Subject: Small training rover

Hello,

We service conveyors and build most of our own field equipment. New apprentices need something to wire, program and repair, so we want a small two-wheeled hobby rover for indoor use. We need one this year and plan no series. It should be cheap, since it will be knocked about.

It has to fit a storage box: at most 260 mm long, 180 mm wide and 130 mm high, wires included and whatever way its moving parts stand. Without load it should weigh under 900 g, and it should carry another 0.2 kg on top. It runs on hard floors and thin carpet at 10 to 30 °C, at 0.4 m/s or more on the level even when the battery is nearly flat, and climbs 1 in 20 ramps. We want three hours of driving from a charge.

It must find obstacles from 0.1 to 2 m away, straight ahead and up to 70 degrees to either side, and follow a wall on its left at 15 to 60 cm.

We teach on Uno-pattern controllers (68.6 x 53.3 mm), and the apprentices must be able to reach its sockets and see the wiring. Our chargers give 8.4 V at 1 A through a 5.5 x 2.5 mm barrel plug, centre positive; the battery should charge in place, and be replaceable without taking the body apart. One switch must stop everything that moves, even with a USB lead plugged in, and a blocked wheel must not burn anything out.

A one-man sign shop will make it. He has no budget for moulds or special tools, and his cutter can't make a hole narrower than about 0.7 of the plate's thickness.

Regards,
Training workshop

The designer's answer:

**What the wheels have to do**

I size the drive at the brief's limits: 900 g plus 200 g of load, or 10.8 N. I assume rolling resistance of 3% of the weight, 0.32 N. A 1 in 20 ramp adds 0.54 N. On 66 mm wheels, each of two motors must give 0.86 x 0.033 / 2 = 0.014 N m.

The cheap yellow TT gearmotor with 48:1 gearing is rated at 0.02 N m, stalls at 0.08 and turns at 200 rpm on 6 V. Gearing of 120:1 would give more torque, but only 80 rpm, or 0.28 m/s, which is too slow.

The charger settles the battery: two lithium cells in series, 7.4 V nominal and 8.4 V full. An L298N driver module drops 1.4 V or more, and I hold its pulses under 85%, so a full pack gives the motors at most (8.4 - 1.4) x 0.85 = 5.95 V. At 6.4 V, nearly flat, they get 4.25 V at best. That is 142 rpm free and about 128 rpm under the level load, or 0.44 m/s.

**Where the weight and the motors go**

Two wheels need a third support or a balancing control. Balancing would need another sensor, and the rover would fall over whenever an apprentice's program stopped. A bought swivel caster at the front costs little. Four 12 mm pillars bring its plate to the height that levels the body. The wheels steer by their difference in speed.

I first consider the motors inside the body. Two gearboxes at 18.8 mm and two mounts at 7.9 mm leave 27 mm of the 80 mm between the walls, and the 68 mm battery pack no longer fits across. So the motors hang under the floor, and the pack lies above them, its middle 12.5 mm ahead of the axle. I estimate that 55% of the weight then rests on the driven wheels.

Each gearmotor is screwed to an aluminium block, and the block to the floor. The hard load is not driving but pushing a wheel on, about 50 N. It acts 13.25 mm below the floor and makes 660 N mm. The two block screws stand 4 mm from the edge about which the block would tip, so each needs 83 N. At 0.25 N m an M3 screw gives roughly 0.25 / (0.2 x 0.003) = 417 N. Under a bare button head that would press on the plastic with 24 MPa; a 7 mm washer brings it to 14 MPa.

**A box from flat plates**

For one rover in a sign shop, the body is laser-cut acrylic, with no mould and no bending. White plates all round would hide the wiring in the box, so the deck and the side walls are clear. Floor and deck are 195 x 90 mm with half-round noses. Two walls, a bulkhead and a rear hatch stand between them, located by tabs and held by M3 screws into nuts in T-slots. Glue would be quicker, but the deck could then not come off for repair.

The plates are 5 mm thick. The wall screws sit in the middle of the walls' thickness, so with 3 mm walls a 3.2 mm hole would break out of the floor's edge. At 5 mm, 0.9 mm remains outside it. The laser would melt so thin a web, so these holes are drilled in a jig, as are the hatch's and those that line up the motor blocks. The other closed screw holes are cut at 3.6 mm, which the shop's cutter can do.

Wires and boards leave little flat room on the deck for the load. It lies on a tray of 84 x 82 mm, cut from the same clear sheet, on four brass pillars. The wires reach about 22 mm above the deck, so 20 mm pillars would be too short, and I take 25 mm. Four screws free the tray when the controller's pin sockets are needed; its USB socket stays open to the rear.

**Looking to both sides**

An ultrasonic ranger of the HC-SR04 type covers 2 to 400 cm, in a cone of roughly 30 degrees. Fixed rangers would need five boards of 45 mm for the 140 degrees, 225 mm in all, and the nose's edge is only 141 mm long. One ranger on a micro servo does it.

With the servo upright in the deck, the ranger's bracket would reach 130 mm high, which uses up the whole height allowed, and the ranger would look over low obstacles. I hang the servo upside down through the deck instead, and the ranger turns in the open bay between the two noses, at a height of 65 mm. The head weighs about 18 g. Reaching 500 degrees a second in 0.05 s takes about 0.001 N m, against the servo's rated 0.05.

The servo's screws go into a tapped aluminium plate under the deck, so that the acrylic carries no thread. The ranger's bracket joins two faces at right angles and carries four small bosses, so it is printed in PETG. The module's angled header would reach into the floor; a straight one on the back replaces it.

For the wall I choose an infrared ranger with a range of 10 to 80 cm, screwed to the left wall. Its face lies 20 mm inside the tyre's outer face, so it reads 17 to 62 cm over the range asked.

**Current, and a blocked wheel**

The driver lies behind the bulkhead with its heat sink 5 mm from three vents. A small power board fits between driver and pack. It holds the fuses, the reverse protection and a 5 V regulator for servo and rangers. The main switch cuts motors and servo together. Nothing hangs on the controller's 5 V pin, and a diode keeps USB power in the controller, so USB can't drive anything.

The motor current passes a 0.05 ohm shunt. Above 0.8 A, which is 40 mV, the controller stops both wheels after a second. On the ramp the two motors draw about 0.67 A; one stalled motor draws 1.2 A on 6 V. A resettable fuse, which holds 1 A and opens at 1.8 A, backs up the program when both wheels are blocked; for a single one, or on a nearly flat pack, it may not open. Pack, switch and driver have different plugs, so that no lead closes a circuit on another's socket.

A terminal strip lies open on the deck, and the controller behind it under the clear tray. Motor leads go down through two floor slots, and the ranger's four wires have a slack loop in the bay for the pan.

**Putting it together**

Bulkhead and caster go onto the floor first, then the boards, motor blocks, walls, gearmotors and pack. All plugs go onto the power board while the box is open. The deck comes down with servo, strip, tray pillars, controller and head already on it, and the ranger is plugged in through the open side of the bay. Hatch, wheels and tray come last. To renew the battery, two screws free the hatch, and the pack draws out to the rear once its strap is undone.

**Check against the brief**

- Number and maker: met. One rover, with no mould, and no closed laser-cut hole under 3.6 mm in 5 mm plate; the narrower T-slots and servo notches are open. The ranger's bracket needs a 3D printer; if the shop has none, the print must be ordered.
- Length: met, 220 mm with the ranger ahead and 228 mm at the worst pan angle, of 260 mm allowed.
- Width: met, 157 mm over the tyres, of 180 mm.
- Height: met, about 113 mm over the wires and 123 mm over the tray's screws, of 130 mm.
- Mass: 844 g by estimate, 64 g of it for the tray with its pillars and screws; to be weighed.
- Load of 0.2 kg: met, on the tray. 2 N midway along the 72 mm between its pillars gives about 0.1 MPa, and I keep the plastics under 15 MPa.
- Speed and ramp: 0.42 m/s and 0.014 N m by calculation. The motors' own fuses, taken at 1 ohm and 0.23 A each on the level, cost 0.23 V of the 4.25 V, which brings the 0.44 m/s down to this. The speed has little to spare if the driver drops more than 1.4 V: at 1.6 V it falls just below the 0.4 m/s asked. So it isn't shown yet; to be tested on carpet and on a nearly flat pack. If it falls short, a driver with a smaller drop must replace the L298N.
- Three hours: 2.6 Ah / 0.6 A = 4.3 h, less about a tenth because the charging diode ends the charge at 4.1 V a cell; to be tested.
- Obstacles and wall: met by the rangers' ratings and a pan of 90 degrees each way; to be tested on soft or slanting surfaces.
- Controller sockets, charger plug, battery change and single switch: met, the controller's pin sockets with the tray off.
- Wiring in view: met. The wires on the deck lie under a clear tray, and those in the box show through the clear deck and side walls.
- Blocked wheel: not yet met, and to be tested, above all on a nearly flat pack, where one stalled motor draws at most 1.2 x 4.25 / 6 = 0.85 A, barely over the limit. An apprentice's program that leaves out the current check also leaves a single blocked motor unguarded. So each motor must get a resettable fuse of its own, held against the motor so that a stall's heat helps to open it: it must carry the ramp's 0.34 A, may need twice that, 0.68 A, to open, and at about 1 ohm brings the 5 ohm motor's stall down to 4.25 / (5 + 1) = 0.71 A. Its size has to be found by test, and its resistance will take some of the speed's small margin. With everything stalled, the regulator and the reverse-protection transistor will also run hot; their temperatures are still to be measured.
- Temperature range of 10 to 30 °C: to be tested.
- Cost: not costed. The drives, sensors and most boards are cheap bought modules, but the whole parts list must be priced before release.
- Knocks: not shown. Facing ahead, the ranger stands 5 mm beyond the noses and meets a wall first, so it needs a guard that leaves its view free. How the acrylic bears knocks is to be tested.

Some weak spots stay open. A sudden reversal can draw 4.8 A, which lifts the driver's ground by 0.24 V, and its inputs bear only 0.3 V. It also puts 2.4 A through channels rated at 2 A. The motors' own fuses, at about 1 ohm, would bring that down to 2 A; besides, the controller's program must let the wheels stop before it reverses them. There are no encoders, so straight running depends on matched motors. The wheels overhang plain plastic bearings, which will wear, so gearmotors with loose shafts must be replaced. The 25 mm caster roller will balk at steps; if the edge of a thin carpet stops it, a larger one must be fitted. One controller spacer leaves little room for a spanner and needs a thin one.

The model below still lacks the motors' own fuses and the ranger's guard. It can't be released before they are settled.

design.py (build123d, millimetres) builds the pieces and their assembly, and ends with product, the parts list, where each made piece names the folder of its shop programs. Its other words: bodies: what moves as one, the first standing still; joins: how the copies of a body hold; joints: a tree, each at 0 in the pose drawn; holds_by: the pair that keeps a setting, or hand, or load; rolls: how it runs on the floor; cables: drawn only; order: each copy with the way it comes from, and how far; show: about six seconds of the product at work; along: threaded on before the wire is fixed; in_place: wound, tied or threaded where it sits; carries: the load of its use; yearly: how many are made in a year; spec: the ratings, loads, sizes and flows of such a product; drives: what moves each axis; tools: tool points with their payload. Part 1 of 2:

FILE: design.py
"""A two-wheeled rover with a panning ultrasonic ranger. The nose points to -x; x = 0 is the front end of the side walls."""

import math

from build123d import *


# Wheels
WHEEL_D = 66
WHEEL_W = 26
RIM_D = 54
RIM_SEAT_D = 50
RIM_BORE = 47
SPOKES = 5
SPOKE_SUNK = 2.5
SPOKE_T = 3
SPOKE_ANGLE = 63
HUB_D = 9
HUB_GRIP = 0.06  # on the shaft
HUB_OUT = 6  # beyond the tyre's inner face
TREAD_BLOCKS = 28
TREAD_DEPTH = 0.9
AXLE_X = 137
AXLE_Z = WHEEL_D / 2

# TT gearmotor, in its sizes as sold: inner side, holes and shaft
GEARBOX_W = 22.5
GEARBOX_T = 18.8
GEARBOX_BACK = 11.3  # from the shaft to the lug end
GEARBOX_FRONT = 26.3  # from the shaft to the motor's collar
COLLAR_END = 37
COLLAR_T = 17.4
CAN_D = 20.2
CAN_T = 15.1
CAN_END = 46
CAP_END = 51.5
MOTOR_END = 54
SHAFT_D = 5.4
SHAFT_FLAT = 3.7
SHAFT_OUT = 9
MOTOR_HOLE_X = 20.5
MOTOR_HOLE_PITCH = 17.5
PEG_X = 11
PEG_D = 4
TAG_X = 48.5
TAG_PITCH = 10
TAG_L = 3.5
CASE_SCREWS = [(-23.5, -3), (7, 7)]
SEAM = 0.3

# Box
T = 5
WIDTH = 90
LENGTH = 150
HEIGHT = 45
WALL_H = HEIGHT - 2 * T
PAD_GAP = 2  # between gearbox and floor, for the wall screw's head
FLOOR_Z = AXLE_Z + GEARBOX_W / 2 + PAD_GAP
FLOOR_TOP = FLOOR_Z + T
DECK_TOP = FLOOR_Z + HEIGHT
DECK_Z = DECK_TOP - T
WALL_Y = (WIDTH - T) / 2
PLAY = 0.3  # of a tab, nut or screw in its slot
TAB_W = 10
TAB_LEAD_IN = 0.6
TAB_X = (8, LENGTH - 8)
SCREW_X = (31, LENGTH - 31)
WALL_SCREWS = [(x, y) for y in (-WALL_Y, WALL_Y) for x in SCREW_X]
M3_HOLE = 3.2
M3_CUT = 3.6  # the smallest hole that the laser cuts in these plates
M2_HOLE = 2.2
NUT_POCKET = (5.5 + PLAY, 2.4 + PLAY)  # T-slot for an ISO 4032 M3 nut
NUT_SUNK = 3  # from the plate's edge to the nut
T_SLOT_DEPTH = 8
BULKHEAD_X = 24.5
BULKHEAD_W = WIDTH - 2 * T - PLAY
BULKHEAD_TAB = 16
BULKHEAD_TAB_Y = 24
BULKHEAD_HOLE = (-21, 24, 11)  # y, height, diameter: passes the ultrasonic ranger's plug
VENT = (19, 5)  # slots in bulkhead and hatch
VENT_PITCH = 9  # three of them face the heat sink
VENT_UP = 21.5
DECK_HOLE = (56, 0, 16)  # x, y, diameter, its rim
SIGNAL_HOLE = (10, 20, 5)  # x, y, diameter, for the infrared ranger's output

# Motor mounts
MOTOR_Y = WIDTH / 2 - GEARBOX_T  # the gearbox's inner face
BRACKET_BAR = (25.4, 7.94)  # height and thickness: flat bar 1 x 5/16 inch
BRACKET_W = 24
BRACKET_X = 17.5  # its middle, ahead of the shaft
BRACKET_HOLE_PITCH = 16
BRACKET_THREAD = 7.5
BRACKET_DRILL = 9
BRACKET_SCREWS = [(AXLE_X - BRACKET_X + way * BRACKET_HOLE_PITCH / 2, side * (MOTOR_Y - BRACKET_BAR[1] / 2)) for side in (-1, 1) for way in (-1, 1)]
PEG_HOLE = PEG_D + 0.2
HOLE_LEAD_IN = 0.3
PAD = (18, 17, PAD_GAP)  # the gearbox is pushed up against it before its screws are drawn tight
PAD_X = AXLE_X - 4
LEAD_SLOT = (11, 5)
LEAD_SLOT_Y = 30

# Caster
ROLLER_D = 25
ROLLER_W = 13
TRAIL = 12
SWIVEL = -30
STANDOFF = 12
CASTER_H = FLOOR_Z - STANDOFF
CASTER_PLATE = (40, 34, 1)
CASTER_HOLES = (32, 26)
RACE_D = 25
FORK_T = 1
KINGPIN_D = 5
ROLLER_PIN_D = 4

# Micro servo
PAN_X = -26
SERVO = (22, 12.2)
SERVO_AXIS = 6  # from the lead's end of the case
SERVO_WINDOW = (23.3, 12.7)  # takes any maker's 9 g case
SERVO_NOTCH = 2.4  # for the screws, open to the window so that no thin web is left
SERVO_PLATE = (34, 18, 3.04)
SERVO_EARS = 32
SERVO_EAR_T = 2
SERVO_HOLE_PITCH = 27.8
SERVO_FOOT = 16  # case beyond the ears' seat
SERVO_HEAD = 6.5  # case on the output's side of the seat
SERVO_COLLAR = (11.6, 4)
SPLINE = (4.8, 3)
SPLINE_TEETH = 21
SPLINE_THREAD = 4.5  # M2, for the centre screw
SERVO_MID = SERVO[0] / 2 - SERVO_AXIS
SERVO_LEAD = 13  # above the seat
HORN_REACH = 16
HORN_T = 1.5
HORN_HOLES = 23  # two of its holes, drilled out for M2
HORN_WEB = 1.2  # between the spline's end and the centre screw's head
HORN_FACE = SERVO_HEAD + SERVO_COLLAR[1] + SPLINE[1] + HORN_WEB
HORN_Z = DECK_TOP - HORN_FACE
HORN_ACCESS = 6  # hole in the floor to reset the horn in service, with the ranger's plug pulled

# Ultrasonic ranger, HC-SR04, and its bracket
SONAR = (45, 20, 1.6)
SONAR_HOLES = (41, 16.5)
SONAR_CAN = (16, 11.5)
SONAR_CAN_PITCH = 26
SONAR_DROP = 11.5  # below the horn
SONAR_BOSS = (4.4, 2)  # diameter at the tip, and height
SONAR_PILOT = 1.6  # for a 2 mm thread-forming screw
MOUNT_T = 3
MOUNT_PLATE = (46, 22.5)
MOUNT_X = 6  # the plate's back, ahead of the pan axis
MOUNT_ROOT = 2.5  # gusset between plate and tab
MOUNT_TAB = (30, 6)  # width, and length behind the pan axis
MOUNT_NOTCH = (13, 5.5)  # for the plug
MOUNT_HOLE = 5  # takes the centre screw's head
PITCH = 2.54  # pin headers
PIN = 0.64  # square
PIN_OUT = 6
PIN_TAIL = 3
PIN_GRIP = 0.04  # of a plug's contacts
PLUG_L = 14

# Infrared ranger, Sharp GP2Y0A21
IR_X = LENGTH / 2
IR_UP = 21.5  # above the wall's lower edge
IR_BODY = (29.5, 13, 6.3)
IR_DEPTH = 13.5
IR_HOLE_PITCH = 37
IR_EAR = (7.5, 1.5)
IR_SOCKET = (10, 6, 5)
IR_SLOT = (10, 5, 5)  # width, height and place above the wall's edge: passes a JST PH plug

# Controller, Arduino Uno, in its own coordinates
UNO = (68.6, 53.3, 1.6)
UNO_HOLES = [(14, 2.5), (15.2, 50.8), (66, 7.6), (66, 35.6)]
UNO_SOCKETS = [(27.94, 2.54, 8), (50.8, 2.54, 6), (18.8, 50.8, 10), (45.72, 50.8, 8)]  # first pin and count
UNO_SOCKET_H = 8.5
UNO_SPACER = 2
UNO_Z = DECK_TOP + UNO_SPACER
UNO_AT = [(LENGTH - x, UNO[1] / 2 - y) for x, y in UNO_HOLES]

# Terminal strip
STRIP_AT = (32, 3)
POLES = 4
POLE_PITCH = 11.5
STRIP_W = 21
STRIP_H = 15
STRIP_BLOCK_H = 7.4
TUBE = (5.4, 3.5)
TUBE_Z = 3.9
TOWER_D = 6.6
TOWER_PITCH = 9.6

# Tray for the load, above the wires
TRAY = (84, 82)
TRAY_X = 96
TRAY_HOLES = (72, 70)
TRAY_PILLAR = 25
TRAY_Z = DECK_TOP + TRAY_PILLAR

# Motor driver, an L298N module, its heat sink forward at the bulkhead's vents and far from the battery
BOARD_SPACER = 4
BOARD_T = 1.6
BOARD_Z = FLOOR_TOP + BOARD_SPACER
BOARD_TOP = BOARD_Z + BOARD_T
DRIVER_W = 43
DRIVER_X = 53.5
DRIVER_HOLES = (37, 37)
BRIDGE_X = 13.5  # the chip's tab on the heat sink
BRIDGE_PINS = [(BRIDGE_X - (4.5 if k % 2 else 9.6), (7 - k) * PITCH / 2) for k in range(15)]  # Multiwatt 15
BRIDGE_TAB_T = 1.6
BRIDGE_SCREW_Z = 18
SINK = (16, 23, 24)
TERMINAL = (7.6, 5, 10)  # depth, pitch and height
TERMINAL_OUT = (DRIVER_W - TERMINAL[0]) / 2
TERMINAL_Z = 3.5
MOTOR_TERMINAL_X = -4.5
TERMINALS = {"left": (MOTOR_TERMINAL_X, TERMINAL_OUT, 90, 2), "right": (MOTOR_TERMINAL_X, -TERMINAL_OUT, -90, 2), "supply": (-TERMINAL_OUT, 7.7, 180, 3)}  # x, y, way of the mouths, poles
LOGIC_AT = (-18.5, -7.7)
LOGIC_WAYS = 6

# Power board
POWER = (26, 74)
POWER_X = 90.5
POWER_HOLES = (18, 36)  # their nuts lie between the motors
NV, VH, XH, PH = 5, 3.96, 2.5, 2  # pitches of the JST sockets
SOCKET_H = {NV: 14, VH: 11, XH: 9, PH: 7}
# Pack, switch and driver each have a plug of their own, so that no lead closes a circuit on another's socket
SOCKETS = {"battery": (7.5, 8.5, 0, VH, 2), "switch": (-8.3, 28.5, 90, VH, 3), "driver": (-7, 4.3, 180, NV, 2), "deck": (5, -10.2, 0, XH, 4),
           "sonar": (8, -25, 0, XH, 2), "infrared": (-8, -25, 0, XH, 2), "charge": (8.8, 25.5, 0, PH, 2)}  # x, y, turn, pitch, ways
SWITCH_CONTACTS = (1, 3)  # the middle pin is dead, so that a two-way plug reaches one live pin at most

# Battery: two 18650 cells in one sleeve, strapped to the floor over the axle and charged in place
PACK = (37, 68, 19)
PACK_X = 124.5
PACK_LEADS = (-5, -30)  # where they leave its top
PACK_PAD = (30, 34, 5)  # keeps it off the heads of the bracket screws
PACK_Z = FLOOR_TOP + PACK_PAD[2]
STRAP = (16, 1.5)
STRAP_LAP = 30
STRAP_GRIP = 0.2  # drawn so far into the pack that it presses
STRAP_SLOT = (M3_CUT, STRAP[0] + 2)

# Hatch: the rear wall, which comes off to renew the battery
HATCH = (WIDTH - 2 * T - 2 * PLAY, WALL_H - PLAY)
HATCH_SCREW_Y = 22
HATCH_SCREWS = [(LENGTH - T / 2, side * HATCH_SCREW_Y) for side in (-1, 1)]
HATCH_GRIP = (28, 14)  # its lower tab, which stands out under the floor for a finger
HATCH_VENT = (16, 27.5)  # across and up

# Charging socket, a 5.5 x 2.5 barrel socket in the right wall, centre plus: the controller's 2.1 mm plug doesn't fit it
JACK_AT = (95, 22)  # along and up the wall
JACK_FLANGE = (13.8, 2)
JACK_NECK = (12, 14)  # M12 x 1
JACK_FLATS = 11
JACK_MOUTH = (6.3, 10)
JACK_PIN = 2.45
JACK_NUT = (14, 4.3)
JACK_TAG = (2.2, 0.4, 4.5)
JACK_TAG_PITCH = 4

# Main switch, a 21 x 15 snap-in rocker sunk into the right wall
SWITCH_AT = (58, 21)  # along and up the wall
SWITCH_RIM = (21, 15, 2)
SWITCH_BODY = (18.9, 12.7, 12.5)
SWITCH_TAG = (0.8, 4.8, 7.5)
SWITCH_TAGS = (0, 7)
SWITCH_THROW = 20
SWITCH_CUT = (19.4, 13)  # its cut-out in a 2 mm panel
SWITCH_PLATE = (42, 23, 2)
SWITCH_SCREWS = 33
SWITCH_WINDOW = (23, 17)

# Wires
SIGNAL_D = 1.1  # 26 AWG
POWER_D = 1.4  # 22 AWG

# Tape over the servo's spare lead
TAPE_X = -22.5
TAPE_W = 15
TAPE_T = 0.2
TAPE_ARCH = (7.5, 30, 5.5)  # from, to and height

WASHER = {2.5: (2.7, 6, 0.5), 3: (3.2, 7, 0.5)}  # ISO 7089: bore, outside, thickness

ON_FACE = (Align.CENTER, Align.CENTER, Align.MIN)
UNDER_FACE = (Align.CENTER, Align.CENTER, Align.MAX)
SIDES = (-1, 1)


def grid(x, y):
    return [(a * x / 2, b * y / 2) for a in SIDES for b in SIDES]


def contact_at(name, contact):
    """A socket's contact on the power board. Contacts count from 1."""
    x, y, turn, pitch, ways = SOCKETS[name]
    spot = (Location((x, y), turn) * Pos((contact - (ways + 1) / 2) * pitch, 0)).position
    return spot.X, spot.Y


SERVO_SCREWS = [PAN_X + SERVO_MID + side * SERVO_HOLE_PITCH / 2 for side in SIDES]
TRAY_SCREWS = [(TRAY_X + x, y) for x, y in grid(*TRAY_HOLES)]
BOARD_SCREWS = [(middle + x, y) for middle, holes in ((DRIVER_X, DRIVER_HOLES), (POWER_X, POWER_HOLES)) for x, y in grid(*holes)]


# ---------------------------------------------------------------- made pieces

def plate_outline():
    """Deck and floor: a half-round nose, with the notches and screw holes of the walls."""
    with BuildSketch() as outline:
        Rectangle(LENGTH, WIDTH, align=(Align.MIN, Align.CENTER))
        Circle(WIDTH / 2)
        with Locations(*[(x, side * WIDTH / 2) for x in TAB_X for side in SIDES]):
            Rectangle(TAB_W + PLAY, 2 * T, mode=Mode.SUBTRACT)
        with Locations(*WALL_SCREWS):
            Circle(M3_HOLE / 2, mode=Mode.SUBTRACT)
    return outline.sketch


def t_slot():
    """A screw's channel with a nut's pocket, running up from an edge at y = 0."""
    with BuildSketch() as slot:
        Rectangle(3 + PLAY, T_SLOT_DEPTH, align=(Align.CENTER, Align.MIN))
        with Locations((0, NUT_SUNK)):
            Rectangle(*NUT_POCKET, align=(Align.CENTER, Align.MIN))
    return slot.sketch


def tab_ends(sketch):
    rows = sketch.vertices().group_by(Axis.Y)
    return rows[0] + rows[-1]


def wall_outline():
    slot = t_slot()
    with BuildSketch() as outline:
        Rectangle(LENGTH, WALL_H, align=Align.MIN)
        with Locations(*[(x, WALL_H / 2) for x in TAB_X]):
            Rectangle(TAB_W, HEIGHT)
        chamfer(tab_ends(outline), TAB_LEAD_IN)
        with Locations(*[Location((x, y), turn) for x in SCREW_X for y, turn in ((0, 0), (WALL_H, 180))]):
            add(slot, mode=Mode.SUBTRACT)
    return outline.sketch


def make_deck():
    outline = plate_outline()
    with BuildPart() as deck:
        with BuildSketch():
            add(outline)
            with Locations((PAN_X + SERVO_MID, 0)):
                RectangleRounded(*SERVO_WINDOW, 0.6, mode=Mode.SUBTRACT)
                SlotCenterToCenter(SERVO_HOLE_PITCH, SERVO_NOTCH, mode=Mode.SUBTRACT)
            with Locations((LENGTH, 0)):  # the hatch's upper stop
                Rectangle(2 * T, BULKHEAD_TAB + PLAY, mode=Mode.SUBTRACT)
            with Locations((BULKHEAD_X, 0)):
                Rectangle(T + PLAY, BULKHEAD_TAB + PLAY, mode=Mode.SUBTRACT)
            for x, y, d in (DECK_HOLE, SIGNAL_HOLE):
                with Locations((x, y)):
                    Circle(d / 2, mode=Mode.SUBTRACT)
            with Locations(*UNO_AT, *TRAY_SCREWS, *[(STRIP_AT[0], STRIP_AT[1] + side * POLE_PITCH) for side in SIDES]):
                Circle(M3_CUT / 2, mode=Mode.SUBTRACT)
        extrude(amount=T)
    return deck.part


def make_floor():
    outline = plate_outline()
    with BuildPart() as floor:
        with BuildSketch():
            add(outline)
            with Locations(*[(BULKHEAD_X, side * BULKHEAD_TAB_Y) for side in SIDES]):
                Rectangle(T + PLAY, BULKHEAD_TAB + PLAY, mode=Mode.SUBTRACT)
            with Locations((LENGTH, 0)):  # the hatch's lower stop, and the strap's way ahead of it
                Rectangle(2 * T, HATCH_GRIP[0] + PLAY, mode=Mode.SUBTRACT)
                Rectangle(2 * (LENGTH - PACK_X) - PACK[0], STRAP_SLOT[1], mode=Mode.SUBTRACT)
            with Locations((PACK_X - (PACK[0] + STRAP_SLOT[0]) / 2, 0)):
                RectangleRounded(*STRAP_SLOT, 1, mode=Mode.SUBTRACT)
            with Locations(*BRACKET_SCREWS, *HATCH_SCREWS):
                Circle(M3_HOLE / 2, mode=Mode.SUBTRACT)
            with Locations((PAN_X, 0)):
                Circle(HORN_ACCESS / 2, mode=Mode.SUBTRACT)
            with Locations(*[(DRIVER_X - MOTOR_TERMINAL_X, side * LEAD_SLOT_Y) for side in SIDES]):
                SlotOverall(*LEAD_SLOT, mode=Mode.SUBTRACT)
            with Locations((BULKHEAD_X, 0), *BOARD_SCREWS, *grid(*CASTER_HOLES)):
                Circle(M3_CUT / 2, mode=Mode.SUBTRACT)
        extrude(amount=T)
    return floor.part


def make_left_wall():
    outline = wall_outline()
    with BuildPart() as wall:
        with BuildSketch():
            add(outline)
            with Locations(*[(IR_X + side * IR_HOLE_PITCH / 2, IR_UP) for side in SIDES]):
                Circle(M3_CUT / 2, mode=Mode.SUBTRACT)
            with Locations((IR_X, IR_SLOT[2])):
                SlotOverall(*IR_SLOT[:2], mode=Mode.SUBTRACT)
        extrude(amount=T)
    return wall.part


def jack_section(play=0):
    """The charging socket's neck: two flats keep it from turning."""
    with BuildSketch() as section:
        Circle((JACK_NECK[0] + play) / 2)
        Rectangle(2 * JACK_NECK[0], JACK_FLATS + play, mode=Mode.INTERSECT)
    return section.sketch


def make_right_wall():
    outline, jack = wall_outline(), jack_section(PLAY)
    with BuildPart() as wall:
        with BuildSketch():
            add(outline)
            with Locations(SWITCH_AT):
                RectangleRounded(*SWITCH_WINDOW, 2, mode=Mode.SUBTRACT)
                with GridLocations(SWITCH_SCREWS, 0, 2, 1):
                    Circle(M3_CUT / 2, mode=Mode.SUBTRACT)
            with Locations(JACK_AT):
                add(jack, mode=Mode.SUBTRACT)
        extrude(amount=T)
    return wall.part


def make_bulkhead():
    slot = t_slot()
    with BuildPart() as bulkhead:
        with BuildSketch() as outline:
            Rectangle(BULKHEAD_W, WALL_H, align=(Align.CENTER, Align.MIN))
            with Locations((0, WALL_H + T / 2), *[(side * BULKHEAD_TAB_Y, -T / 2) for side in SIDES]):
                Rectangle(BULKHEAD_TAB, T)
            chamfer(tab_ends(outline), TAB_LEAD_IN)
            add(slot, mode=Mode.SUBTRACT)
            with Locations(BULKHEAD_HOLE[:2]):
                Circle(BULKHEAD_HOLE[2] / 2, mode=Mode.SUBTRACT)
            with Locations((0, VENT_UP)), GridLocations(VENT_PITCH, 0, 3, 1):
                SlotOverall(*VENT, rotation=90, mode=Mode.SUBTRACT)
        extrude(amount=T)
    return bulkhead.part


def make_switch_plate():
    """The wall is too thick for the switch's snap wedges."""
    with BuildPart() as plate:
        with BuildSketch():
            RectangleRounded(*SWITCH_PLATE[:2], 2)
            Rectangle(*SWITCH_CUT, mode=Mode.SUBTRACT)
            with GridLocations(SWITCH_SCREWS, 0, 2, 1):
                Circle(M3_CUT / 2, mode=Mode.SUBTRACT)
        extrude(amount=SWITCH_PLATE[2])
    return plate.part


def make_servo_plate():
    """Takes the servo's screws, so that the deck is clamped between it and the ears and carries no thread."""
    with BuildPart() as plate:
        with BuildSketch():
            RectangleRounded(*SERVO_PLATE[:2], 3)
            RectangleRounded(*SERVO_WINDOW, 0.6, mode=Mode.SUBTRACT)
        extrude(amount=SERVO_PLATE[2])
        with GridLocations(SERVO_HOLE_PITCH, 0, 2, 1):
            Hole(1)  # tapped M2
    return plate.part


def make_hatch():
    """Goes in from behind until its tabs meet the ends of the notches in deck and floor; its nuts then stand over the floor's screws."""
    slot = t_slot()
    with BuildPart() as hatch:
        with BuildSketch() as outline:
            Rectangle(*HATCH, align=(Align.CENTER, Align.MIN))
            Rectangle(BULKHEAD_TAB, WALL_H + T, align=(Align.CENTER, Align.MIN))
            Rectangle(HATCH_GRIP[0], T + HATCH_GRIP[1], align=(Align.CENTER, Align.MAX))
            chamfer(outline.vertices().group_by(Axis.Y)[-1], TAB_LEAD_IN)
            fillet(outline.vertices().group_by(Axis.Y)[0], 5)
            with GridLocations(2 * HATCH_SCREW_Y, 0, 2, 1):
                add(slot, mode=Mode.SUBTRACT)
            with Locations(*[(side * HATCH_VENT[0], HATCH_VENT[1]) for side in SIDES]):
                SlotOverall(*VENT, mode=Mode.SUBTRACT)
        extrude(amount=T)
    return hatch.part


def make_motor_bracket():
    """A block screwed up against the floor. The origin is on the gearmotor's shaft; the holes for the TT gearbox go through, so that it serves on either side."""
    (high, thick), top = BRACKET_BAR, FLOOR_Z - AXLE_Z
    with BuildPart() as bracket:
        with BuildSketch():
            with Locations((-BRACKET_X, top)):
                Rectangle(BRACKET_W, high, align=(Align.CENTER, Align.MAX))
        extrude(amount=thick)
        for face in (Plane.XY.offset(thick), -Plane.XY):
            with Locations(face):
                with Locations((-MOTOR_HOLE_X, 0)), GridLocations(0, MOTOR_HOLE_PITCH, 1, 2):
                    CounterSinkHole(1.5, 1.5 + HOLE_LEAD_IN, thick, counter_sink_angle=90)  # tapped M3
                with Locations((-PEG_X, 0)):
                    CounterSinkHole(PEG_HOLE / 2, PEG_HOLE / 2 + HOLE_LEAD_IN, thick, counter_sink_angle=90)
        with Locations(Location((-BRACKET_X, top, thick / 2), (-90, 0, 0))), GridLocations(BRACKET_HOLE_PITCH, 0, 2, 1):
            CounterSinkHole(1.5, 1.5 + HOLE_LEAD_IN, BRACKET_THREAD, counter_sink_angle=90)  # tapped M3
            Hole(1.25, BRACKET_DRILL)
    return bracket.part


def make_tray():
    with BuildPart() as tray:
        with BuildSketch():
            RectangleRounded(*TRAY, 6)
            with GridLocations(*TRAY_HOLES, 2, 2):
                Circle(M3_CUT / 2, mode=Mode.SUBTRACT)
        extrude(amount=T)
    return tray.part


def make_battery_pad():
    with BuildPart() as pad:
        with BuildSketch():
            RectangleRounded(*PACK_PAD[:2], 2)
        extrude(amount=PACK_PAD[2])
    return pad.part


def make_motor_pad():
    with BuildPart() as pad:
        with BuildSketch():
            RectangleRounded(*PAD[:2], 2)
        extrude(amount=PAD[2])
    return pad.part


def make_sensor_bracket():
    """A plate with four bosses for the ranger and a tab under the horn, printed on that tab. The origin is on the pan axis, on the horn's face."""
    front, (boss_d, boss_h) = Plane.YZ.offset(-MOUNT_X - MOUNT_T), SONAR_BOSS
    with BuildPart() as bracket:
        with BuildSketch(front) as plate:
            Rectangle(*MOUNT_PLATE, align=(Align.CENTER, Align.MAX))
            fillet(plate.vertices().group_by(Axis.Y)[0], 1.5)
            with Locations((0, -MOUNT_PLATE[1])):
                Rectangle(*MOUNT_NOTCH, align=(Align.CENTER, Align.MIN), mode=Mode.SUBTRACT)
        extrude(amount=MOUNT_T)
        with Locations(front * Pos(0, -SONAR_DROP)), GridLocations(*SONAR_HOLES, 2, 2):  # flanks of 45 degrees print without support
            Cone(boss_d / 2, boss_d / 2 + boss_h, boss_h, align=UNDER_FACE)
        extrude(plate.sketch, amount=MOUNT_T, both=True, mode=Mode.INTERSECT)
        with BuildSketch(Plane.XZ):
            Polygon((-MOUNT_X, 0), (-MOUNT_X, -MOUNT_T - MOUNT_ROOT), (MOUNT_ROOT - MOUNT_X, -MOUNT_T), (MOUNT_TAB[1], -MOUNT_T), (MOUNT_TAB[1], 0), align=None)
        extrude(amount=MOUNT_TAB[0] / 2, both=True)
        fillet(bracket.edges().filter_by(Axis.Z).group_by(Axis.X)[-1], 3)
        Hole(MOUNT_HOLE / 2)
        with GridLocations(0, HORN_HOLES, 1, 2):
            Hole(M2_HOLE / 2)
        with Locations(front * Pos(0, -SONAR_DROP)), GridLocations(*SONAR_HOLES, 2, 2):
            Hole(SONAR_PILOT / 2)
    return bracket.part


def make_power_board():
    with BuildPart() as board:
        with BuildSketch():
            Rectangle(*POWER)
            with GridLocations(*POWER_HOLES, 2, 2):
                Circle(M3_HOLE / 2, mode=Mode.SUBTRACT)
        extrude(amount=BOARD_T)
    return board.part


# ---------------------------------------------------------------- drive units

def make_gearbox():
    """The inner face is z = 0, the wheel's side +z, the motor at -x."""
    mid = GEARBOX_T / 2
    with BuildPart() as box:
        with BuildSketch() as outline:
            with Locations((GEARBOX_BACK, 0)):
                Rectangle(GEARBOX_BACK + GEARBOX_FRONT, GEARBOX_W, align=(Align.MAX, Align.CENTER))
            fillet(outline.vertices().group_by(Axis.X)[-1], 5)
        extrude(amount=GEARBOX_T)
        chamfer(box.edges().group_by(Axis.Z)[0] + box.edges().group_by(Axis.Z)[-1], 0.5)
        with BuildSketch(Plane.YZ.offset(-GEARBOX_FRONT)):  # the collar that cradles the motor
            with Locations((0, mid)):
                Circle(GEARBOX_W / 2 - 0.1)
                Rectangle(GEARBOX_W, COLLAR_T, mode=Mode.INTERSECT)
            with Locations((0, mid)):
                add(can_section(), mode=Mode.SUBTRACT)
        extrude(amount=GEARBOX_FRONT - COLLAR_END)
        with BuildSketch(Plane.XY.offset(mid)):  # between the two case halves
            with Locations((GEARBOX_BACK + 1, 0)):
                Rectangle(GEARBOX_BACK + COLLAR_END + 2, GEARBOX_W + 2, align=(Align.MAX, Align.CENTER))
            with Locations((GEARBOX_BACK - SEAM, 0)):
                RectangleRounded(2 * COLLAR_END, GEARBOX_W - 2 * SEAM, 5 - SEAM, align=(Align.MAX, Align.CENTER), mode=Mode.SUBTRACT)
        extrude(amount=SEAM / 2, both=True, mode=Mode.SUBTRACT)
        with Locations(*[(x, y, GEARBOX_T - 1.4) for x, y in CASE_SCREWS]):  # the sunk heads of its two screws
            Cylinder(1.9, 1.4, align=ON_FACE, mode=Mode.SUBTRACT)
            Cylinder(1.6, 1.1, align=ON_FACE)
            with Locations((0, 0, 0.4)), PolarLocations(0, 2, angular_range=180):
                Box(2, 0.5, 1, align=ON_FACE, mode=Mode.SUBTRACT)
        with Locations((3 - COLLAR_END, 0, mid - COLLAR_T / 2 - 0.5), (3 - COLLAR_END, 0, mid + COLLAR_T / 2 + 0.5)):
            Box(2, 3, 1.6)  # hooks for the strap
        with BuildSketch(Plane.XY.offset(mid)):  # lug
            with Locations((GEARBOX_BACK + 1.5, 0)):
                SlotCenterToCenter(3, 5.4)
            with Locations((GEARBOX_BACK + 3, 0)):
                Circle(1.5, mode=Mode.SUBTRACT)
        extrude(amount=1.5, both=True)
        with Locations((0, 0, GEARBOX_T)):
            Cylinder(4.5, 0.8, align=ON_FACE)
        with Locations((-PEG_X, 0, 0)):
            Cylinder(PEG_D / 2, 2, align=UNDER_FACE)
        with Locations(*[(-MOTOR_HOLE_X, side * MOTOR_HOLE_PITCH / 2) for side in SIDES]):
            Hole(1.55)
        Hole(SHAFT_D / 2 + 0.05)
    return box.part


def can_section():
    with BuildSketch(mode=Mode.PRIVATE) as section:
        Circle(CAN_D / 2)
        Rectangle(CAN_D, CAN_T, mode=Mode.INTERSECT)
    return section.sketch


def make_motor_can():
    section = can_section()
    with BuildPart() as can:
        with BuildSketch(Plane.YZ.offset(-GEARBOX_FRONT)):
            with Locations((0, GEARBOX_T / 2)):
                add(section)
        extrude(amount=GEARBOX_FRONT - CAN_END)
        with Locations((-CAN_END, 0, GEARBOX_T / 2)), GridLocations(0, CAN_D, 1, 2):  # where it is staked over the cap
            Box(4, 1.4, 3.5, mode=Mode.SUBTRACT)
    return can.part


def make_motor_cap():
    section = can_section()
    with BuildPart() as cap:
        with BuildSketch(Plane.YZ.offset(-CAN_END)):
            with Locations((0, GEARBOX_T / 2)):
                add(section)
        extrude(amount=CAN_END - CAP_END)
        fillet(cap.edges().group_by(Axis.X)[0], 1)
        with BuildSketch(Plane.YZ.offset(-CAP_END)):  # rear bush
            with Locations((0, GEARBOX_T / 2)):
                Circle(5)
        extrude(amount=CAP_END - MOTOR_END)
    return cap.part


def make_motor_tags():
    with BuildPart() as tags:
        with Locations(*[(-TAG_X, side * TAG_PITCH / 2, (GEARBOX_T - CAN_T) / 2) for side in SIDES]):
            Box(2, 0.5, TAG_L, align=UNDER_FACE)
    return tags.part


def make_motor_strap():
    length = MOTOR_END - COLLAR_END + 6
    with BuildPart() as strap:
        with BuildSketch(Plane.XZ) as band:
            with Locations((6 - COLLAR_END, GEARBOX_T / 2)):
                Rectangle(length + 0.8, COLLAR_T + 1.6, align=(Align.MAX, Align.CENTER))
                fillet(band.vertices().group_by(Axis.X)[0], 3.8)
            with BuildSketch(mode=Mode.SUBTRACT) as room:
                with Locations((6 - COLLAR_END, GEARBOX_T / 2)):
                    Rectangle(length, COLLAR_T, align=(Align.MAX, Align.CENTER))
                fillet(room.vertices().group_by(Axis.X)[0], 3)
        extrude(amount=3, both=True)
        with Locations((3 - COLLAR_END, 0, GEARBOX_T / 2)):
            Box(2, 3.2, 2 * GEARBOX_T, mode=Mode.SUBTRACT)
    return strap.part


def shaft_section(less=0):
    """TT shaft: 5.4 round, 3.7 across its flats."""
    with BuildSketch() as section:
        Circle((SHAFT_D - less) / 2)
        Rectangle(SHAFT_FLAT - less, SHAFT_D, mode=Mode.INTERSECT)
    return section.sketch


def make_motor_shaft():
    section = shaft_section()
    with BuildPart() as shaft:
        with BuildSketch(Plane.XY.offset(-SHAFT_OUT)):
            add(section)
        extrude(amount=GEARBOX_T + 2 * SHAFT_OUT)
        Cylinder(SHAFT_D / 2, GEARBOX_T + 0.8, align=ON_FACE)
        with Locations((0, 0, GEARBOX_T + SHAFT_OUT), (0, 0, -SHAFT_OUT)):
            Cylinder(0.9, 12, mode=Mode.SUBTRACT)
    return shaft.part


def make_capacitor():
    """A disc whose two legs lie against the motor's tags."""
    with BuildPart() as capacitor:
        Cylinder(2.5, 2)
        fillet(capacitor.edges().filter_by(GeomType.CIRCLE), 0.8)
        with Locations(Location((0, 0, 0), (90, 0, 0))):
            Cylinder(0.25, TAG_PITCH - 0.5)
    return capacitor.part


def make_rim():
    """The outer face is z = 0, the hub points to -z."""
    section, back, dish = shaft_section(HUB_GRIP), -SPOKE_SUNK - SPOKE_T, 9
    with BuildPart() as rim:
        with BuildSketch(Plane.XZ) as barrel:
            Polygon((RIM_D / 2, 0), (RIM_D / 2 - 1.5, 0), (RIM_BORE / 2, -SPOKE_SUNK), (RIM_BORE / 2 - 1.5, -SPOKE_SUNK), (RIM_BORE / 2 - 1.5, back), (RIM_BORE / 2, back),
                    (RIM_BORE / 2, -WHEEL_W), (RIM_D / 2, -WHEEL_W), (RIM_D / 2, 1.5 - WHEEL_W), (RIM_SEAT_D / 2, 1.5 - WHEEL_W), (RIM_SEAT_D / 2, -1.5), (RIM_D / 2, -1.5), align=None)
            fillet(barrel.vertices().group_by(Axis.Y)[-1], 0.5)
        revolve(axis=Axis.Z)
        with BuildSketch(Plane.XY.offset(back)) as star:
            with PolarLocations(0, SPOKES):
                Polygon((0, -8.5), (RIM_BORE / 2 - 0.5, -2.5), (RIM_BORE / 2 - 0.5, 2.5), (0, 8.5), align=None)
            fillet([v for v in star.vertices() if math.hypot(v.X, v.Y) < RIM_BORE / 3], 5)
        extrude(amount=SPOKE_T + 0.5)
        with Locations((0, 0, back)):
            Cone(dish - 1, dish + 1, 3, align=UNDER_FACE)
            Cylinder(HUB_D / 2, WHEEL_W + HUB_OUT + back, align=UNDER_FACE)
        with BuildSketch(Plane.XZ, mode=Mode.PRIVATE) as rib:
            Polygon((3, back), (3, back - 12), (RIM_BORE / 2 + 0.5, back - 4), (RIM_BORE / 2 + 0.5, back), align=None)
        web = extrude(rib.sketch, amount=0.6, both=True, mode=Mode.PRIVATE)
        with PolarLocations(0, SPOKES):
            add(web)
        with Locations((0, 0, 0.5 - SPOKE_SUNK)):
            Cone(dish - 2.5, dish, 4, align=UNDER_FACE, mode=Mode.SUBTRACT)
        with Locations((0, 0, -3.5 - SPOKE_SUNK)):
            Cone(4.5, 4, 2, align=ON_FACE)
        with BuildSketch(Plane.XY.offset(-WHEEL_W - HUB_OUT)):
            add(section)
        extrude(amount=SHAFT_OUT - 1.5, mode=Mode.SUBTRACT)
    return rim.part


def make_tyre():
    r = WHEEL_D / 2
    with BuildPart() as tyre:
        with BuildSketch(Plane.XZ) as section:
            with Locations((RIM_D / 2, -WHEEL_W / 2)):
                Rectangle(r - RIM_D / 2, WHEEL_W, align=(Align.MIN, Align.CENTER))
                fillet(section.vertices().group_by(Axis.X)[-1], 3)
                Rectangle(RIM_D - RIM_SEAT_D, WHEEL_W - 3)
            with Locations((RIM_SEAT_D / 2, -WHEEL_W / 2)):
                Rectangle(r - RIM_SEAT_D / 2 - 3, WHEEL_W - 8, align=(Align.MIN, Align.CENTER), mode=Mode.SUBTRACT)  # hollow between the beads
            with Locations(*[(r, -WHEEL_W / 2 + z) for z in (-7.5, -2.5, 2.5, 7.5)]):
                Rectangle(2 * TREAD_DEPTH, 1, mode=Mode.SUBTRACT)
        revolve(axis=Axis.Z)
        for side in SIDES:  # cross grooves, in chevrons
            with PolarLocations(r + 0.4, TREAD_BLOCKS, start_angle=side * 90 / TREAD_BLOCKS):
                with Locations(Location((0, 0, -WHEEL_W / 2 + side * 7.7), (side * 20, 0, 0))):
                    Box(2 * TREAD_DEPTH + 1.2, 1.1, 11.5, mode=Mode.SUBTRACT)
    return tyre.part


def make_caster_plate():
    """The top face is z = 0, the kingpin is the z axis."""
    t = CASTER_PLATE[2]
    with BuildPart() as plate:
        with BuildSketch():
            RectangleRounded(*CASTER_PLATE[:2], 4)
            with GridLocations(*CASTER_HOLES, 2, 2):
                Circle(1.75, mode=Mode.SUBTRACT)
        extrude(amount=-t)
        with Locations((0, 0, -t)):
            Cone(RACE_D / 2 - 2, RACE_D / 2, 2, align=UNDER_FACE)  # upper ball race
            Cylinder(KINGPIN_D / 2, 5, align=UNDER_FACE)
        with Locations((0, 0, -t - 5)):
            Cone(3, 4.5, 1, align=UNDER_FACE)  # riveted head
        Cone(RACE_D / 2 - 4, RACE_D / 2 - 2, 2, align=UNDER_FACE, mode=Mode.SUBTRACT)
    return plate.part


def make_caster_fork():
    crown, axle, half = -CASTER_PLATE[2] - 2.05, ROLLER_D / 2 - CASTER_H, ROLLER_W / 2 + 0.5
    with BuildPart() as fork:
        with Locations((0, 0, crown)):
            Cylinder(RACE_D / 2, 2.9, align=UNDER_FACE)  # lower ball race
        fillet(fork.edges().group_by(Axis.Z)[-1], 1.5)
        for side in SIDES:
            with BuildSketch(Plane.XZ.offset(side * (half + FORK_T / 2))):
                Polygon((-9, crown - 2), (TRAIL - 3.5, axle - 3), (TRAIL + 4.5, axle + 1), (9, crown - 2), align=None)
                with Locations((TRAIL, axle)):
                    Circle(4.7)
            extrude(amount=FORK_T / 2, both=True)
            with Locations(Location((TRAIL, side * (half + FORK_T), axle), (-side * 90, 0, 0))):
                Cone(3.2, 2, 1.4, align=ON_FACE)  # the axle's riveted heads
        with Locations(Location((TRAIL, 0, axle), (90, 0, 0))):
            Cylinder(ROLLER_PIN_D / 2, 2 * half)
        Hole(KINGPIN_D / 2 + 0.05, -2 * crown)
    return fork.part


def make_caster_roller():
    with BuildPart() as roller:
        Cylinder(ROLLER_D / 2, ROLLER_W)
        fillet(roller.edges().filter_by(GeomType.CIRCLE), 1.5)
        with Locations(*[(0, 0, side * ROLLER_W / 2) for side in SIDES]):
            Cylinder(ROLLER_D / 2 - 2.5, 7, mode=Mode.SUBTRACT)
        Cylinder(4, ROLLER_W + 0.8)
        Hole(ROLLER_PIN_D / 2 + 0.1)
    return roller.part


def make_servo_case():
    """The ears' seat is z = 0, the output points to -z, the lead leaves at -x."""
    with BuildPart() as case:
        with BuildSketch(Plane.XY.offset(-SERVO_HEAD)):
            with Locations((SERVO_MID, 0)):
                RectangleRounded(*SERVO, 0.6)
        extrude(amount=SERVO_HEAD + SERVO_FOOT)
        chamfer(case.edges().group_by(Axis.Z)[-1], 0.4)
        for z in (-2.5, SERVO_FOOT - 5):  # seams of the three-part case
            with BuildSketch(Plane.XY.offset(z)):
                with Locations((SERVO_MID, 0)):
                    Rectangle(SERVO[0] + 1, SERVO[1] + 1)
                    RectangleRounded(SERVO[0] - 0.5, SERVO[1] - 0.5, 0.4, mode=Mode.SUBTRACT)
            extrude(amount=0.25, mode=Mode.SUBTRACT)
        with BuildSketch():
            with Locations((SERVO_MID, 0)):
                RectangleRounded(SERVO_EARS, SERVO[1], 1)
                with GridLocations(SERVO_HOLE_PITCH, 0, 2, 1):
                    Circle(M2_HOLE / 2, mode=Mode.SUBTRACT)
        extrude(amount=SERVO_EAR_T)
        with BuildSketch(Plane.XY.offset(-SERVO_HEAD)):
            Circle(SERVO_COLLAR[0] / 2)
            with Locations((6.5, 0)):
                Circle(2.8)
        extrude(amount=-SERVO_COLLAR[1])
        with Locations((0, 0, -SERVO_HEAD - SERVO_COLLAR[1])):
            Cylinder(SPLINE[0] / 2 + 0.05, 3, align=ON_FACE, mode=Mode.SUBTRACT)
        with Locations((-SERVO_AXIS, 0, SERVO_LEAD)):
            Box(3, 4, 1.7, mode=Mode.SUBTRACT)
        with Locations(*[(SERVO_MID + x, y, SERVO_FOOT) for x, y in grid(SERVO[0] - 4, SERVO[1] - 4)]):
            Hole(1.1, 0.6)  # the case screws
    return case.part


def make_servo_output():
    tip = -SERVO_HEAD - SERVO_COLLAR[1] - SPLINE[1]
    with BuildPart() as output:
        with Locations((0, 0, tip)):
            Cylinder(SPLINE[0] / 2, SPLINE[1] + 3, align=ON_FACE)
            with PolarLocations(SPLINE[0] / 2, SPLINE_TEETH):
                Box(0.5, 0.3, SPLINE[1] - 0.4, align=ON_FACE, mode=Mode.SUBTRACT)
            Cylinder(1, SPLINE_THREAD, align=ON_FACE, mode=Mode.SUBTRACT)
    return output.part


def make_servo_horn():
    """The outer face is z = 0; the socket's teeth mesh with the output's spline."""
    with BuildPart() as horn:
        with BuildSketch():
            Polygon((0, -HORN_REACH + 2), (2, -HORN_REACH + 2), (3.4, 0), (2, HORN_REACH - 2), (-2, HORN_REACH - 2), (-3.4, 0), (-2, -HORN_REACH + 2), align=None)
            with GridLocations(0, 2 * HORN_REACH - 4, 1, 2):
                Circle(2)
            with GridLocations(0, HORN_HOLES, 1, 2):
                Circle(M2_HOLE / 2, mode=Mode.SUBTRACT)
            with GridLocations(0, 4, 1, 2), Locations((0, -6.5), (0, 6.5)):
                Circle(0.5, mode=Mode.SUBTRACT)
        extrude(amount=HORN_T)
        Cylinder(3.6, SPLINE[1] + 0.7, align=ON_FACE)
        with BuildSketch(Plane.XY.offset(HORN_WEB)):
            Circle(SPLINE[0] / 2 + 0.02)
            with PolarLocations(SPLINE[0] / 2, SPLINE_TEETH):
                Rectangle(0.44, 0.28, mode=Mode.SUBTRACT)
        extrude(amount=SPLINE[1], mode=Mode.SUBTRACT)
        Hole(M2_HOLE / 2)
    return horn.part


# ---------------------------------------------------------------- sensors

def make_sonar_board():
    """The back of the board is z = 0, the cans look along +z."""
    with BuildPart() as board:
        with BuildSketch():
            Rectangle(*SONAR[:2])
            with GridLocations(*SONAR_HOLES, 2, 2):
                Circle(M2_HOLE / 2, mode=Mode.SUBTRACT)
            with Locations((0, -SONAR_HOLES[1] / 2)), GridLocations(PITCH, 0, 4, 1):
                Circle(0.5, mode=Mode.SUBTRACT)
        extrude(amount=SONAR[2])
    return board.part


def make_sonar_cans():
    with BuildPart() as cans:
        with Locations(*[(side * SONAR_CAN_PITCH / 2, 0, SONAR[2]) for side in SIDES]):
            Cylinder(SONAR_CAN[0] / 2, SONAR_CAN[1], align=ON_FACE)
        chamfer(cans.edges().group_by(Axis.Z)[-1], 0.4)
        with Locations(*[(side * SONAR_CAN_PITCH / 2, 0, SONAR[2] + SONAR_CAN[1]) for side in SIDES]):
            Hole(SONAR_CAN[0] / 2 - 1.6, 1.5)
        with BuildSketch(Plane.XY.offset(SONAR[2])):  # crystal
            with Locations((0, 7)):
                SlotOverall(10, 3.6)
        extrude(amount=3.3)
    return cans.part


def make_sonar_parts():
    """The mesh in both cans, and the chips."""
    with BuildPart() as parts:
        with Locations(*[(side * SONAR_CAN_PITCH / 2, 0, SONAR[2] + SONAR_CAN[1] - 1.5) for side in SIDES]):
            Cylinder(SONAR_CAN[0] / 2 - 1.6, 0.6, align=ON_FACE)
        with Locations((-14, 0), (0, 2), (14, 0)):
            Box(4, 9, 1.5, align=UNDER_FACE)
    return parts.part


def make_sonar_header():
    """Straight, on the board's back. The module is sold with an angled header, which would reach into the floor and is unsoldered."""
    with BuildPart() as header:
        Box(4 * PITCH, PITCH, PITCH, align=UNDER_FACE)
        with GridLocations(PITCH, 0, 4, 1):
            Box(PIN, PIN, PITCH, align=UNDER_FACE, mode=Mode.SUBTRACT)
    return header.part


def make_sonar_pin():
    with BuildPart() as contact:
        with Locations((0, 0, PIN_TAIL)):
            Box(PIN, PIN, PIN_TAIL + PITCH + PIN_OUT, align=UNDER_FACE)
    return contact.part


def make_plug(ways):
    """A crimp plug for a 2.54 mm pin header."""
    with BuildPart() as plug:
        Box(ways * PITCH, PITCH, PLUG_L, align=UNDER_FACE)
        with GridLocations(PITCH, 0, ways, 1):
            Box(PIN - PIN_GRIP, PIN - PIN_GRIP, 6.5, align=UNDER_FACE, mode=Mode.SUBTRACT)
            with Locations((0, 0, -PLUG_L)):
                Box(1.7, 1.7, 3, align=ON_FACE, mode=Mode.SUBTRACT)
    return plug.part


def make_infrared_housing():
    """The back is z = 0, the lenses look along +z."""
    with BuildPart() as housing:
        Box(*IR_BODY, align=ON_FACE)
        with BuildSketch():
            SlotCenterToCenter(IR_HOLE_PITCH, IR_EAR[0])
            with GridLocations(IR_HOLE_PITCH, 0, 2, 1):
                Circle(M3_HOLE / 2, mode=Mode.SUBTRACT)
        extrude(amount=IR_EAR[1])
        Box(IR_BODY[0] - 0.5, 8.4, IR_DEPTH - 2, align=ON_FACE)
        with Locations((-10.2, 0)):  # emitter
            Box(7.5, 7.2, IR_DEPTH, align=ON_FACE)
        with Locations((5.8, 0)):  # receiver
            Box(16.3, 7.2, IR_DEPTH, align=ON_FACE)
        with Locations((-10.2, 0, IR_DEPTH)):
            Hole(2.8, 1.5)
        with Locations((5.8, 0, IR_DEPTH)):
            Box(14, 5.4, 1.5, align=UNDER_FACE, mode=Mode.SUBTRACT)
    return housing.part


def make_infrared_lenses():
    with BuildPart() as lenses:
        with Locations((5.8, 0, IR_DEPTH - 1.5)):
            Box(14, 5.4, 0.5, align=ON_FACE)
        with Locations((-10.2, 0, IR_DEPTH - 1.5), (9.8, 0, IR_DEPTH - 1.5)):
            Cylinder(2.6, 1.4, align=ON_FACE)
        fillet(lenses.edges().group_by(Axis.Z)[-1], 0.8)
    return lenses.part


def make_infrared_plug():
    """JST PH socket with its three-way plug."""
    with BuildPart() as plug:
        with Locations((0, -IR_BODY[1] / 2, 1.5)):
            Box(*IR_SOCKET, align=(Align.CENTER, Align.MAX, Align.MIN))
        with Locations((0, -IR_BODY[1] / 2 - IR_SOCKET[1], 1.5 + IR_SOCKET[2])):
            with GridLocations(4, 0, 2, 1):
                Box(1, 8, 1.2, mode=Mode.SUBTRACT)  # keyways
    return plug.part


# ---------------------------------------------------------------- controller, terminals, supply

def make_controller_board():
    length, width, thick = UNO
    with BuildPart() as board:
        with BuildSketch():
            Polygon((0, 0), (66, 0), (66, 2.5), (length, 5.1), (length, 37.8), (66, 40.4), (66, 51.8), (64.5, width), (0, width), align=None)
            with Locations(*UNO_HOLES):
                Circle(M3_HOLE / 2, mode=Mode.SUBTRACT)
        extrude(amount=thick)
    return board.part


def make_controller_sockets():
    """The black parts: pin sockets, power jack, chips and programming header."""
    with BuildPart() as parts:
        for x, y, pins in UNO_SOCKETS:
            with Locations((x + (pins - 1) * PITCH / 2, y, UNO[2])):
                Box(pins * PITCH, PITCH, UNO_SOCKET_H, align=ON_FACE)
                with Locations((0, 0, UNO_SOCKET_H)), GridLocations(PITCH, 0, pins, 1):
                    Box(1.3, 1.3, 4, align=UNDER_FACE, mode=Mode.SUBTRACT)
        with BuildSketch(Plane.YZ.offset(-1.8)):
            with Locations((9.3, UNO[2])):
                Rectangle(9, 6.5, align=(Align.CENTER, Align.MIN))
            with Locations((9.3, UNO[2] + 6.5)):
                Circle(4)
        extrude(amount=13.3)
        with Locations((0, 9.3, UNO[2])):
            Box(3.6, 9, 11, align=ON_FACE)
        with Locations(Location((-1.8, 9.3, UNO[2] + 6.5), (0, 90, 0))):  # 5.5 x 2.1 jack
            Cylinder(3.15, 9, align=ON_FACE, mode=Mode.SUBTRACT)
            Cylinder(1, 9.5, align=ON_FACE)
        for x, y, size in ((47, 20, (7, 7, 1.2)), (20, 36, (4, 10, 1.6)), (7, 19, (6.5, 3.5, 1.7)), (64.9, 28, (2 * PITCH, 3 * PITCH, PITCH))):
            with Locations((x, y, UNO[2])):
                Box(*size, align=ON_FACE)
        with Locations((64.9, 28, UNO[2])), GridLocations(PITCH, PITCH, 2, 3):
            Box(PIN, PIN, UNO_SOCKET_H, align=ON_FACE)
    return parts.part


def make_controller_cans():
    """The bright parts: micro USB socket, capacitors, crystals and reset button."""
    with BuildPart() as parts:
        with Locations((1.5, 38.1, UNO[2])):
            Box(5.6, 7.5, 2.6, align=ON_FACE)
        with Locations((0, 38.1, UNO[2] + 1.3)):
            Box(5, 6.9, 1.85, mode=Mode.SUBTRACT)
        with Locations((18.5, 9.5, UNO[2]), (25.5, 9.5, UNO[2])):
            Cylinder(3.15, 5.8, align=ON_FACE)
        with BuildSketch(Plane.XY.offset(UNO[2])):
            with Locations((19, 26), (36, 22)):
                SlotOverall(11, 4.5)
            with Locations((6, 49)):
                Rectangle(6, 6)
        extrude(amount=3.3)
        with Locations((6, 49, UNO[2])):
            Cylinder(1.6, 4.5, align=ON_FACE)
    return parts.part


def make_strip_housing():
    """The row of poles runs along y, the wires along x."""
    with BuildPart() as housing:
        Box(6, POLES * POLE_PITCH - 3, 2.5, align=ON_FACE)
        with GridLocations(0, POLE_PITCH, 1, POLES):
            Box(STRIP_W, POLE_PITCH - 2, STRIP_BLOCK_H, align=ON_FACE)
        fillet(housing.edges().filter_by(Axis.X).group_by(Axis.Z)[-1], 0.6)
        with GridLocations(TOWER_PITCH, POLE_PITCH, 2, POLES):
            Cylinder(TOWER_D / 2, STRIP_H, align=ON_FACE)
            with Locations((0, 0, STRIP_H)):
                CounterBoreHole(1.7, TOWER_D / 2 - 0.8, STRIP_H - STRIP_BLOCK_H, STRIP_H - TUBE_Z)
        with GridLocations(0, POLE_PITCH, 1, POLES - 1):
            Hole(M3_HOLE / 2)
        with GridLocations(0, POLE_PITCH, 1, POLES), Locations(Location((0, 0, TUBE_Z), (0, 90, 0))):
            Hole(TUBE[0] / 2)
    return housing.part

def make_strip_clamps():
    """The brass tubes with their screws."""
    with BuildPart() as clamps:
        with GridLocations(0, POLE_PITCH, 1, POLES), Locations(Location((0, 0, TUBE_Z), (0, 90, 0))):
            Cylinder(TUBE[0] / 2, STRIP_W - 4)
            Hole(TUBE[1] / 2)
        with GridLocations(TOWER_PITCH, POLE_PITCH, 2, POLES):
            with Locations((0, 0, TUBE_Z + 0.7)):
                Cylinder(1.5, 5, align=ON_FACE)
            with Locations((0, 0, TUBE_Z + 7.5)):
                Cylinder(2.3, 2, align=UNDER_FACE)
                Box(5, 0.8, 1.6, mode=Mode.SUBTRACT)
    return clamps.part


def make_driver_board():
    """In all parts of the driver module z = 0 is the board's top."""
    with BuildPart() as board:
        with BuildSketch():
            RectangleRounded(DRIVER_W, DRIVER_W, 1)
            with GridLocations(*DRIVER_HOLES, 2, 2):
                Circle(M3_HOLE / 2, mode=Mode.SUBTRACT)
        extrude(amount=-BOARD_T)
    return board.part


def make_driver_parts():
    """The black parts: bridge chip, eight flyback diodes, logic regulator and pin header."""
    with BuildPart() as parts:
        with Locations((BRIDGE_X, 0, 3.5)):
            Box(BRIDGE_TAB_T, 20, 17.5, align=(Align.MAX, Align.CENTER, Align.MIN))
            Box(4.9, 20, 10.7, align=(Align.MAX, Align.CENTER, Align.MIN))
        with Locations(*BRIDGE_PINS):
            Box(0.5, 0.7, 4, align=ON_FACE)
        with Locations(*[(x, y, 3.5) for x, y in BRIDGE_PINS[::2]]):
            Box(5, 0.7, 0.5, align=(Align.MIN, Align.CENTER, Align.MIN))
        with Locations((8, 0)), GridLocations(3.2, 33, 4, 2):
            Box(2.6, 4.3, 2.2, align=ON_FACE)
        with Locations((-1, -6)):
            Box(6, 6.5, 2.3, align=ON_FACE)
        with Locations(LOGIC_AT):
            Box(PITCH, LOGIC_WAYS * PITCH, PITCH, align=ON_FACE)
            with GridLocations(0, PITCH, 1, LOGIC_WAYS):
                Box(PIN, PIN, PITCH + PIN_OUT, align=ON_FACE)
    return parts.part


def terminal_poles():
    """Every pole of the screw terminals, with x pointing out of its mouth."""
    return [Location((x, y), turn) * Pos(0, (k - (poles - 1) / 2) * TERMINAL[1]) for x, y, turn, poles in TERMINALS.values() for k in range(poles)]


def make_driver_terminals():
    with BuildPart() as terminals:
        with Locations(*terminal_poles()):
            Box(*TERMINAL, align=ON_FACE)
            with Locations((1, 0, TERMINAL_Z)):
                Box(TERMINAL[0], 3, 3, mode=Mode.SUBTRACT)
            with Locations((0, 0, TERMINAL[2])):
                Hole(1.9, TERMINAL[2] - TERMINAL_Z)
    return terminals.part


def make_driver_cans():
    """The bright parts: capacitors, terminal screws and the head of the heat sink's screw."""
    with BuildPart() as parts:
        with Locations((-3, 6), (-9.5, -5)):
            Cylinder(4, 10, align=ON_FACE)
        with Locations(*terminal_poles()), Locations((0, 0, TERMINAL[2] - 1)):
            Cylinder(1.9, 2, align=UNDER_FACE)
            Cylinder(1.2, TERMINAL[2] - TERMINAL_Z - 1.7, align=UNDER_FACE)
            Box(4, 0.6, 1.4, mode=Mode.SUBTRACT)
        with Locations(Location((BRIDGE_X - BRIDGE_TAB_T, 0, BRIDGE_SCREW_Z), (0, -90, 0))):
            Cone(2.8, 2, 2, align=ON_FACE)
    return parts.part


def make_heat_sink():
    """A channel round the chip, with fins on its back."""
    with BuildPart() as sink:
        with BuildSketch():
            with Locations((BRIDGE_X, 0)):
                Rectangle(2, SINK[1], align=(Align.MIN, Align.CENTER))
                with GridLocations(0, (SINK[1] - 1) / 5, 1, 6):
                    Rectangle(SINK[0] / 2, 1, align=(Align.MIN, Align.CENTER))
                with GridLocations(0, SINK[1] - 1, 1, 2):
                    Rectangle(SINK[0], 1)
        extrude(amount=SINK[2])
    return sink.part


def make_battery_pack():
    """It lies on z = 0, its cells along y."""
    with BuildPart() as pack:
        with BuildSketch(Plane.XZ):
            with Locations((0, PACK[2] / 2)):
                SlotOverall(PACK[0], PACK[2])
        extrude(amount=PACK[1] / 2, both=True)
        fillet(pack.edges().group_by(Axis.Y)[0] + pack.edges().group_by(Axis.Y)[-1], 1)
    return pack.part


def make_battery_strap():
    """Drawn tight round pack and floor, and lapped under the floor, whose underside is z = 0."""
    (wide, thick), high = STRAP, T + PACK_PAD[2] + PACK[2] - STRAP_GRIP
    with BuildPart() as strap:
        with BuildSketch(Plane.XZ):
            for grow, mode in ((thick, Mode.ADD), (0, Mode.SUBTRACT)):
                with Locations((0, high - PACK[2] / 2)):
                    SlotOverall(PACK[0] + 2 * grow, PACK[2] + 2 * grow, mode=mode)
                    Rectangle(PACK[0] + 2 * grow, high - PACK[2] / 2 + grow, align=(Align.CENTER, Align.MAX), mode=mode)
            with Locations((0, -thick)):
                Rectangle(STRAP_LAP, thick, align=(Align.CENTER, Align.MAX))
        extrude(amount=wide / 2, both=True)
    return strap.part


def make_jack_body():
    """The flange seats on the wall at z = 0."""
    section = jack_section()
    with BuildPart() as body:
        with BuildSketch():
            add(section)
        extrude(amount=-JACK_NECK[1])
        Cylinder(JACK_FLANGE[0] / 2, JACK_FLANGE[1], align=ON_FACE)
        chamfer(body.edges().group_by(Axis.Z)[-1], 0.5)
        with Locations((0, 0, JACK_FLANGE[1])):
            Hole(JACK_MOUTH[0] / 2, JACK_MOUTH[1])
    return body.part


def make_jack_contacts():
    """The centre pin, and the tags of sleeve, pin and switch."""
    with BuildPart() as contacts:
        with Locations((0, 0, JACK_FLANGE[1] - JACK_MOUTH[1])):
            Cylinder(JACK_PIN / 2, JACK_MOUTH[1] - 1, align=ON_FACE)
        fillet(contacts.edges().group_by(Axis.Z)[-1], 0.7)
        with Locations((0, 0, -JACK_NECK[1])), GridLocations(0, JACK_TAG_PITCH, 1, 3):
            Box(*JACK_TAG, align=UNDER_FACE)
    return contacts.part


def make_switch_case():
    """The rim seats on the panel at z = 0."""
    end = SWITCH_BODY[0] / 2
    with BuildPart() as case:
        with BuildSketch():
            RectangleRounded(*SWITCH_RIM[:2], 1)
        extrude(amount=SWITCH_RIM[2])
        Box(*SWITCH_BODY, align=UNDER_FACE)
        with BuildSketch(Plane.XZ):  # snap wedges
            Polygon((end, -1.3), (end + 0.7, -2.9), (end, -8), align=None)
            mirror(about=Plane.YZ)
        extrude(amount=3, both=True)
        with Locations((0, 0, SWITCH_RIM[2])):
            Box(SWITCH_BODY[0] - 2, SWITCH_BODY[1] - 1.4, 6.6, align=UNDER_FACE, mode=Mode.SUBTRACT)
        with Locations(Location((0, 0, SWITCH_RIM[2] / 2), (90, 0, 0))):
            Cylinder(0.65, SWITCH_BODY[1] - 0.5, mode=Mode.SUBTRACT)
        with Locations(*[(x, 0, -SWITCH_BODY[2]) for x in SWITCH_TAGS]):
            Box(*SWITCH_TAG, align=UNDER_FACE)
    return case.part


def make_switch_rocker():
    """The origin is on its pivot."""
    reach = SWITCH_BODY[0] / 2 - 1.2
    tip = 1.3 + reach * math.tan(math.radians(SWITCH_THROW / 2))
    with BuildPart() as rocker:
        with BuildSketch(Plane.XZ):
            Circle(reach)
            Polygon((0, 1.3), (reach, tip), (reach, -2), (-reach, -2), (-reach, tip), align=None, mode=Mode.INTERSECT)
        extrude(amount=SWITCH_BODY[1] / 2 - 0.85, both=True)
        with Locations(Location((0, 0, 0), (90, 0, 0))):
            Cylinder(0.6, SWITCH_BODY[1] - 0.6)
    return rocker.part


def make_tape():
    """Arches over the coiled lead, sticks to the deck and wraps its edge. z = 0 is the deck's top, the z axis the nose's."""
    start, end, rise = TAPE_ARCH
    with BuildPart() as tape:
        with BuildSketch(Plane.YZ.offset(TAPE_X)):
            with Locations((-start + 1, 0)):
                Rectangle(WIDTH / 2, TAPE_T, align=(Align.MAX, Align.MIN))
            with Locations((-(start + end) / 2, 0)):
                Ellipse((end - start) / 2 + TAPE_T, rise + TAPE_T)
                Ellipse((end - start) / 2, rise, mode=Mode.SUBTRACT)
                Rectangle(WIDTH, 2 * rise, align=(Align.CENTER, Align.MAX), mode=Mode.SUBTRACT)
        extrude(amount=TAPE_W / 2, both=True)
        Cylinder(WIDTH / 2 + TAPE_T, HEIGHT, mode=Mode.INTERSECT)
        with BuildSketch():
            Circle(WIDTH / 2 + TAPE_T)
            Circle(WIDTH / 2, mode=Mode.SUBTRACT)
            with Locations((TAPE_X, 0)):
                Rectangle(TAPE_W, WIDTH, align=(Align.CENTER, Align.MAX), mode=Mode.INTERSECT)
        extrude(amount=-T)
    return tape.part
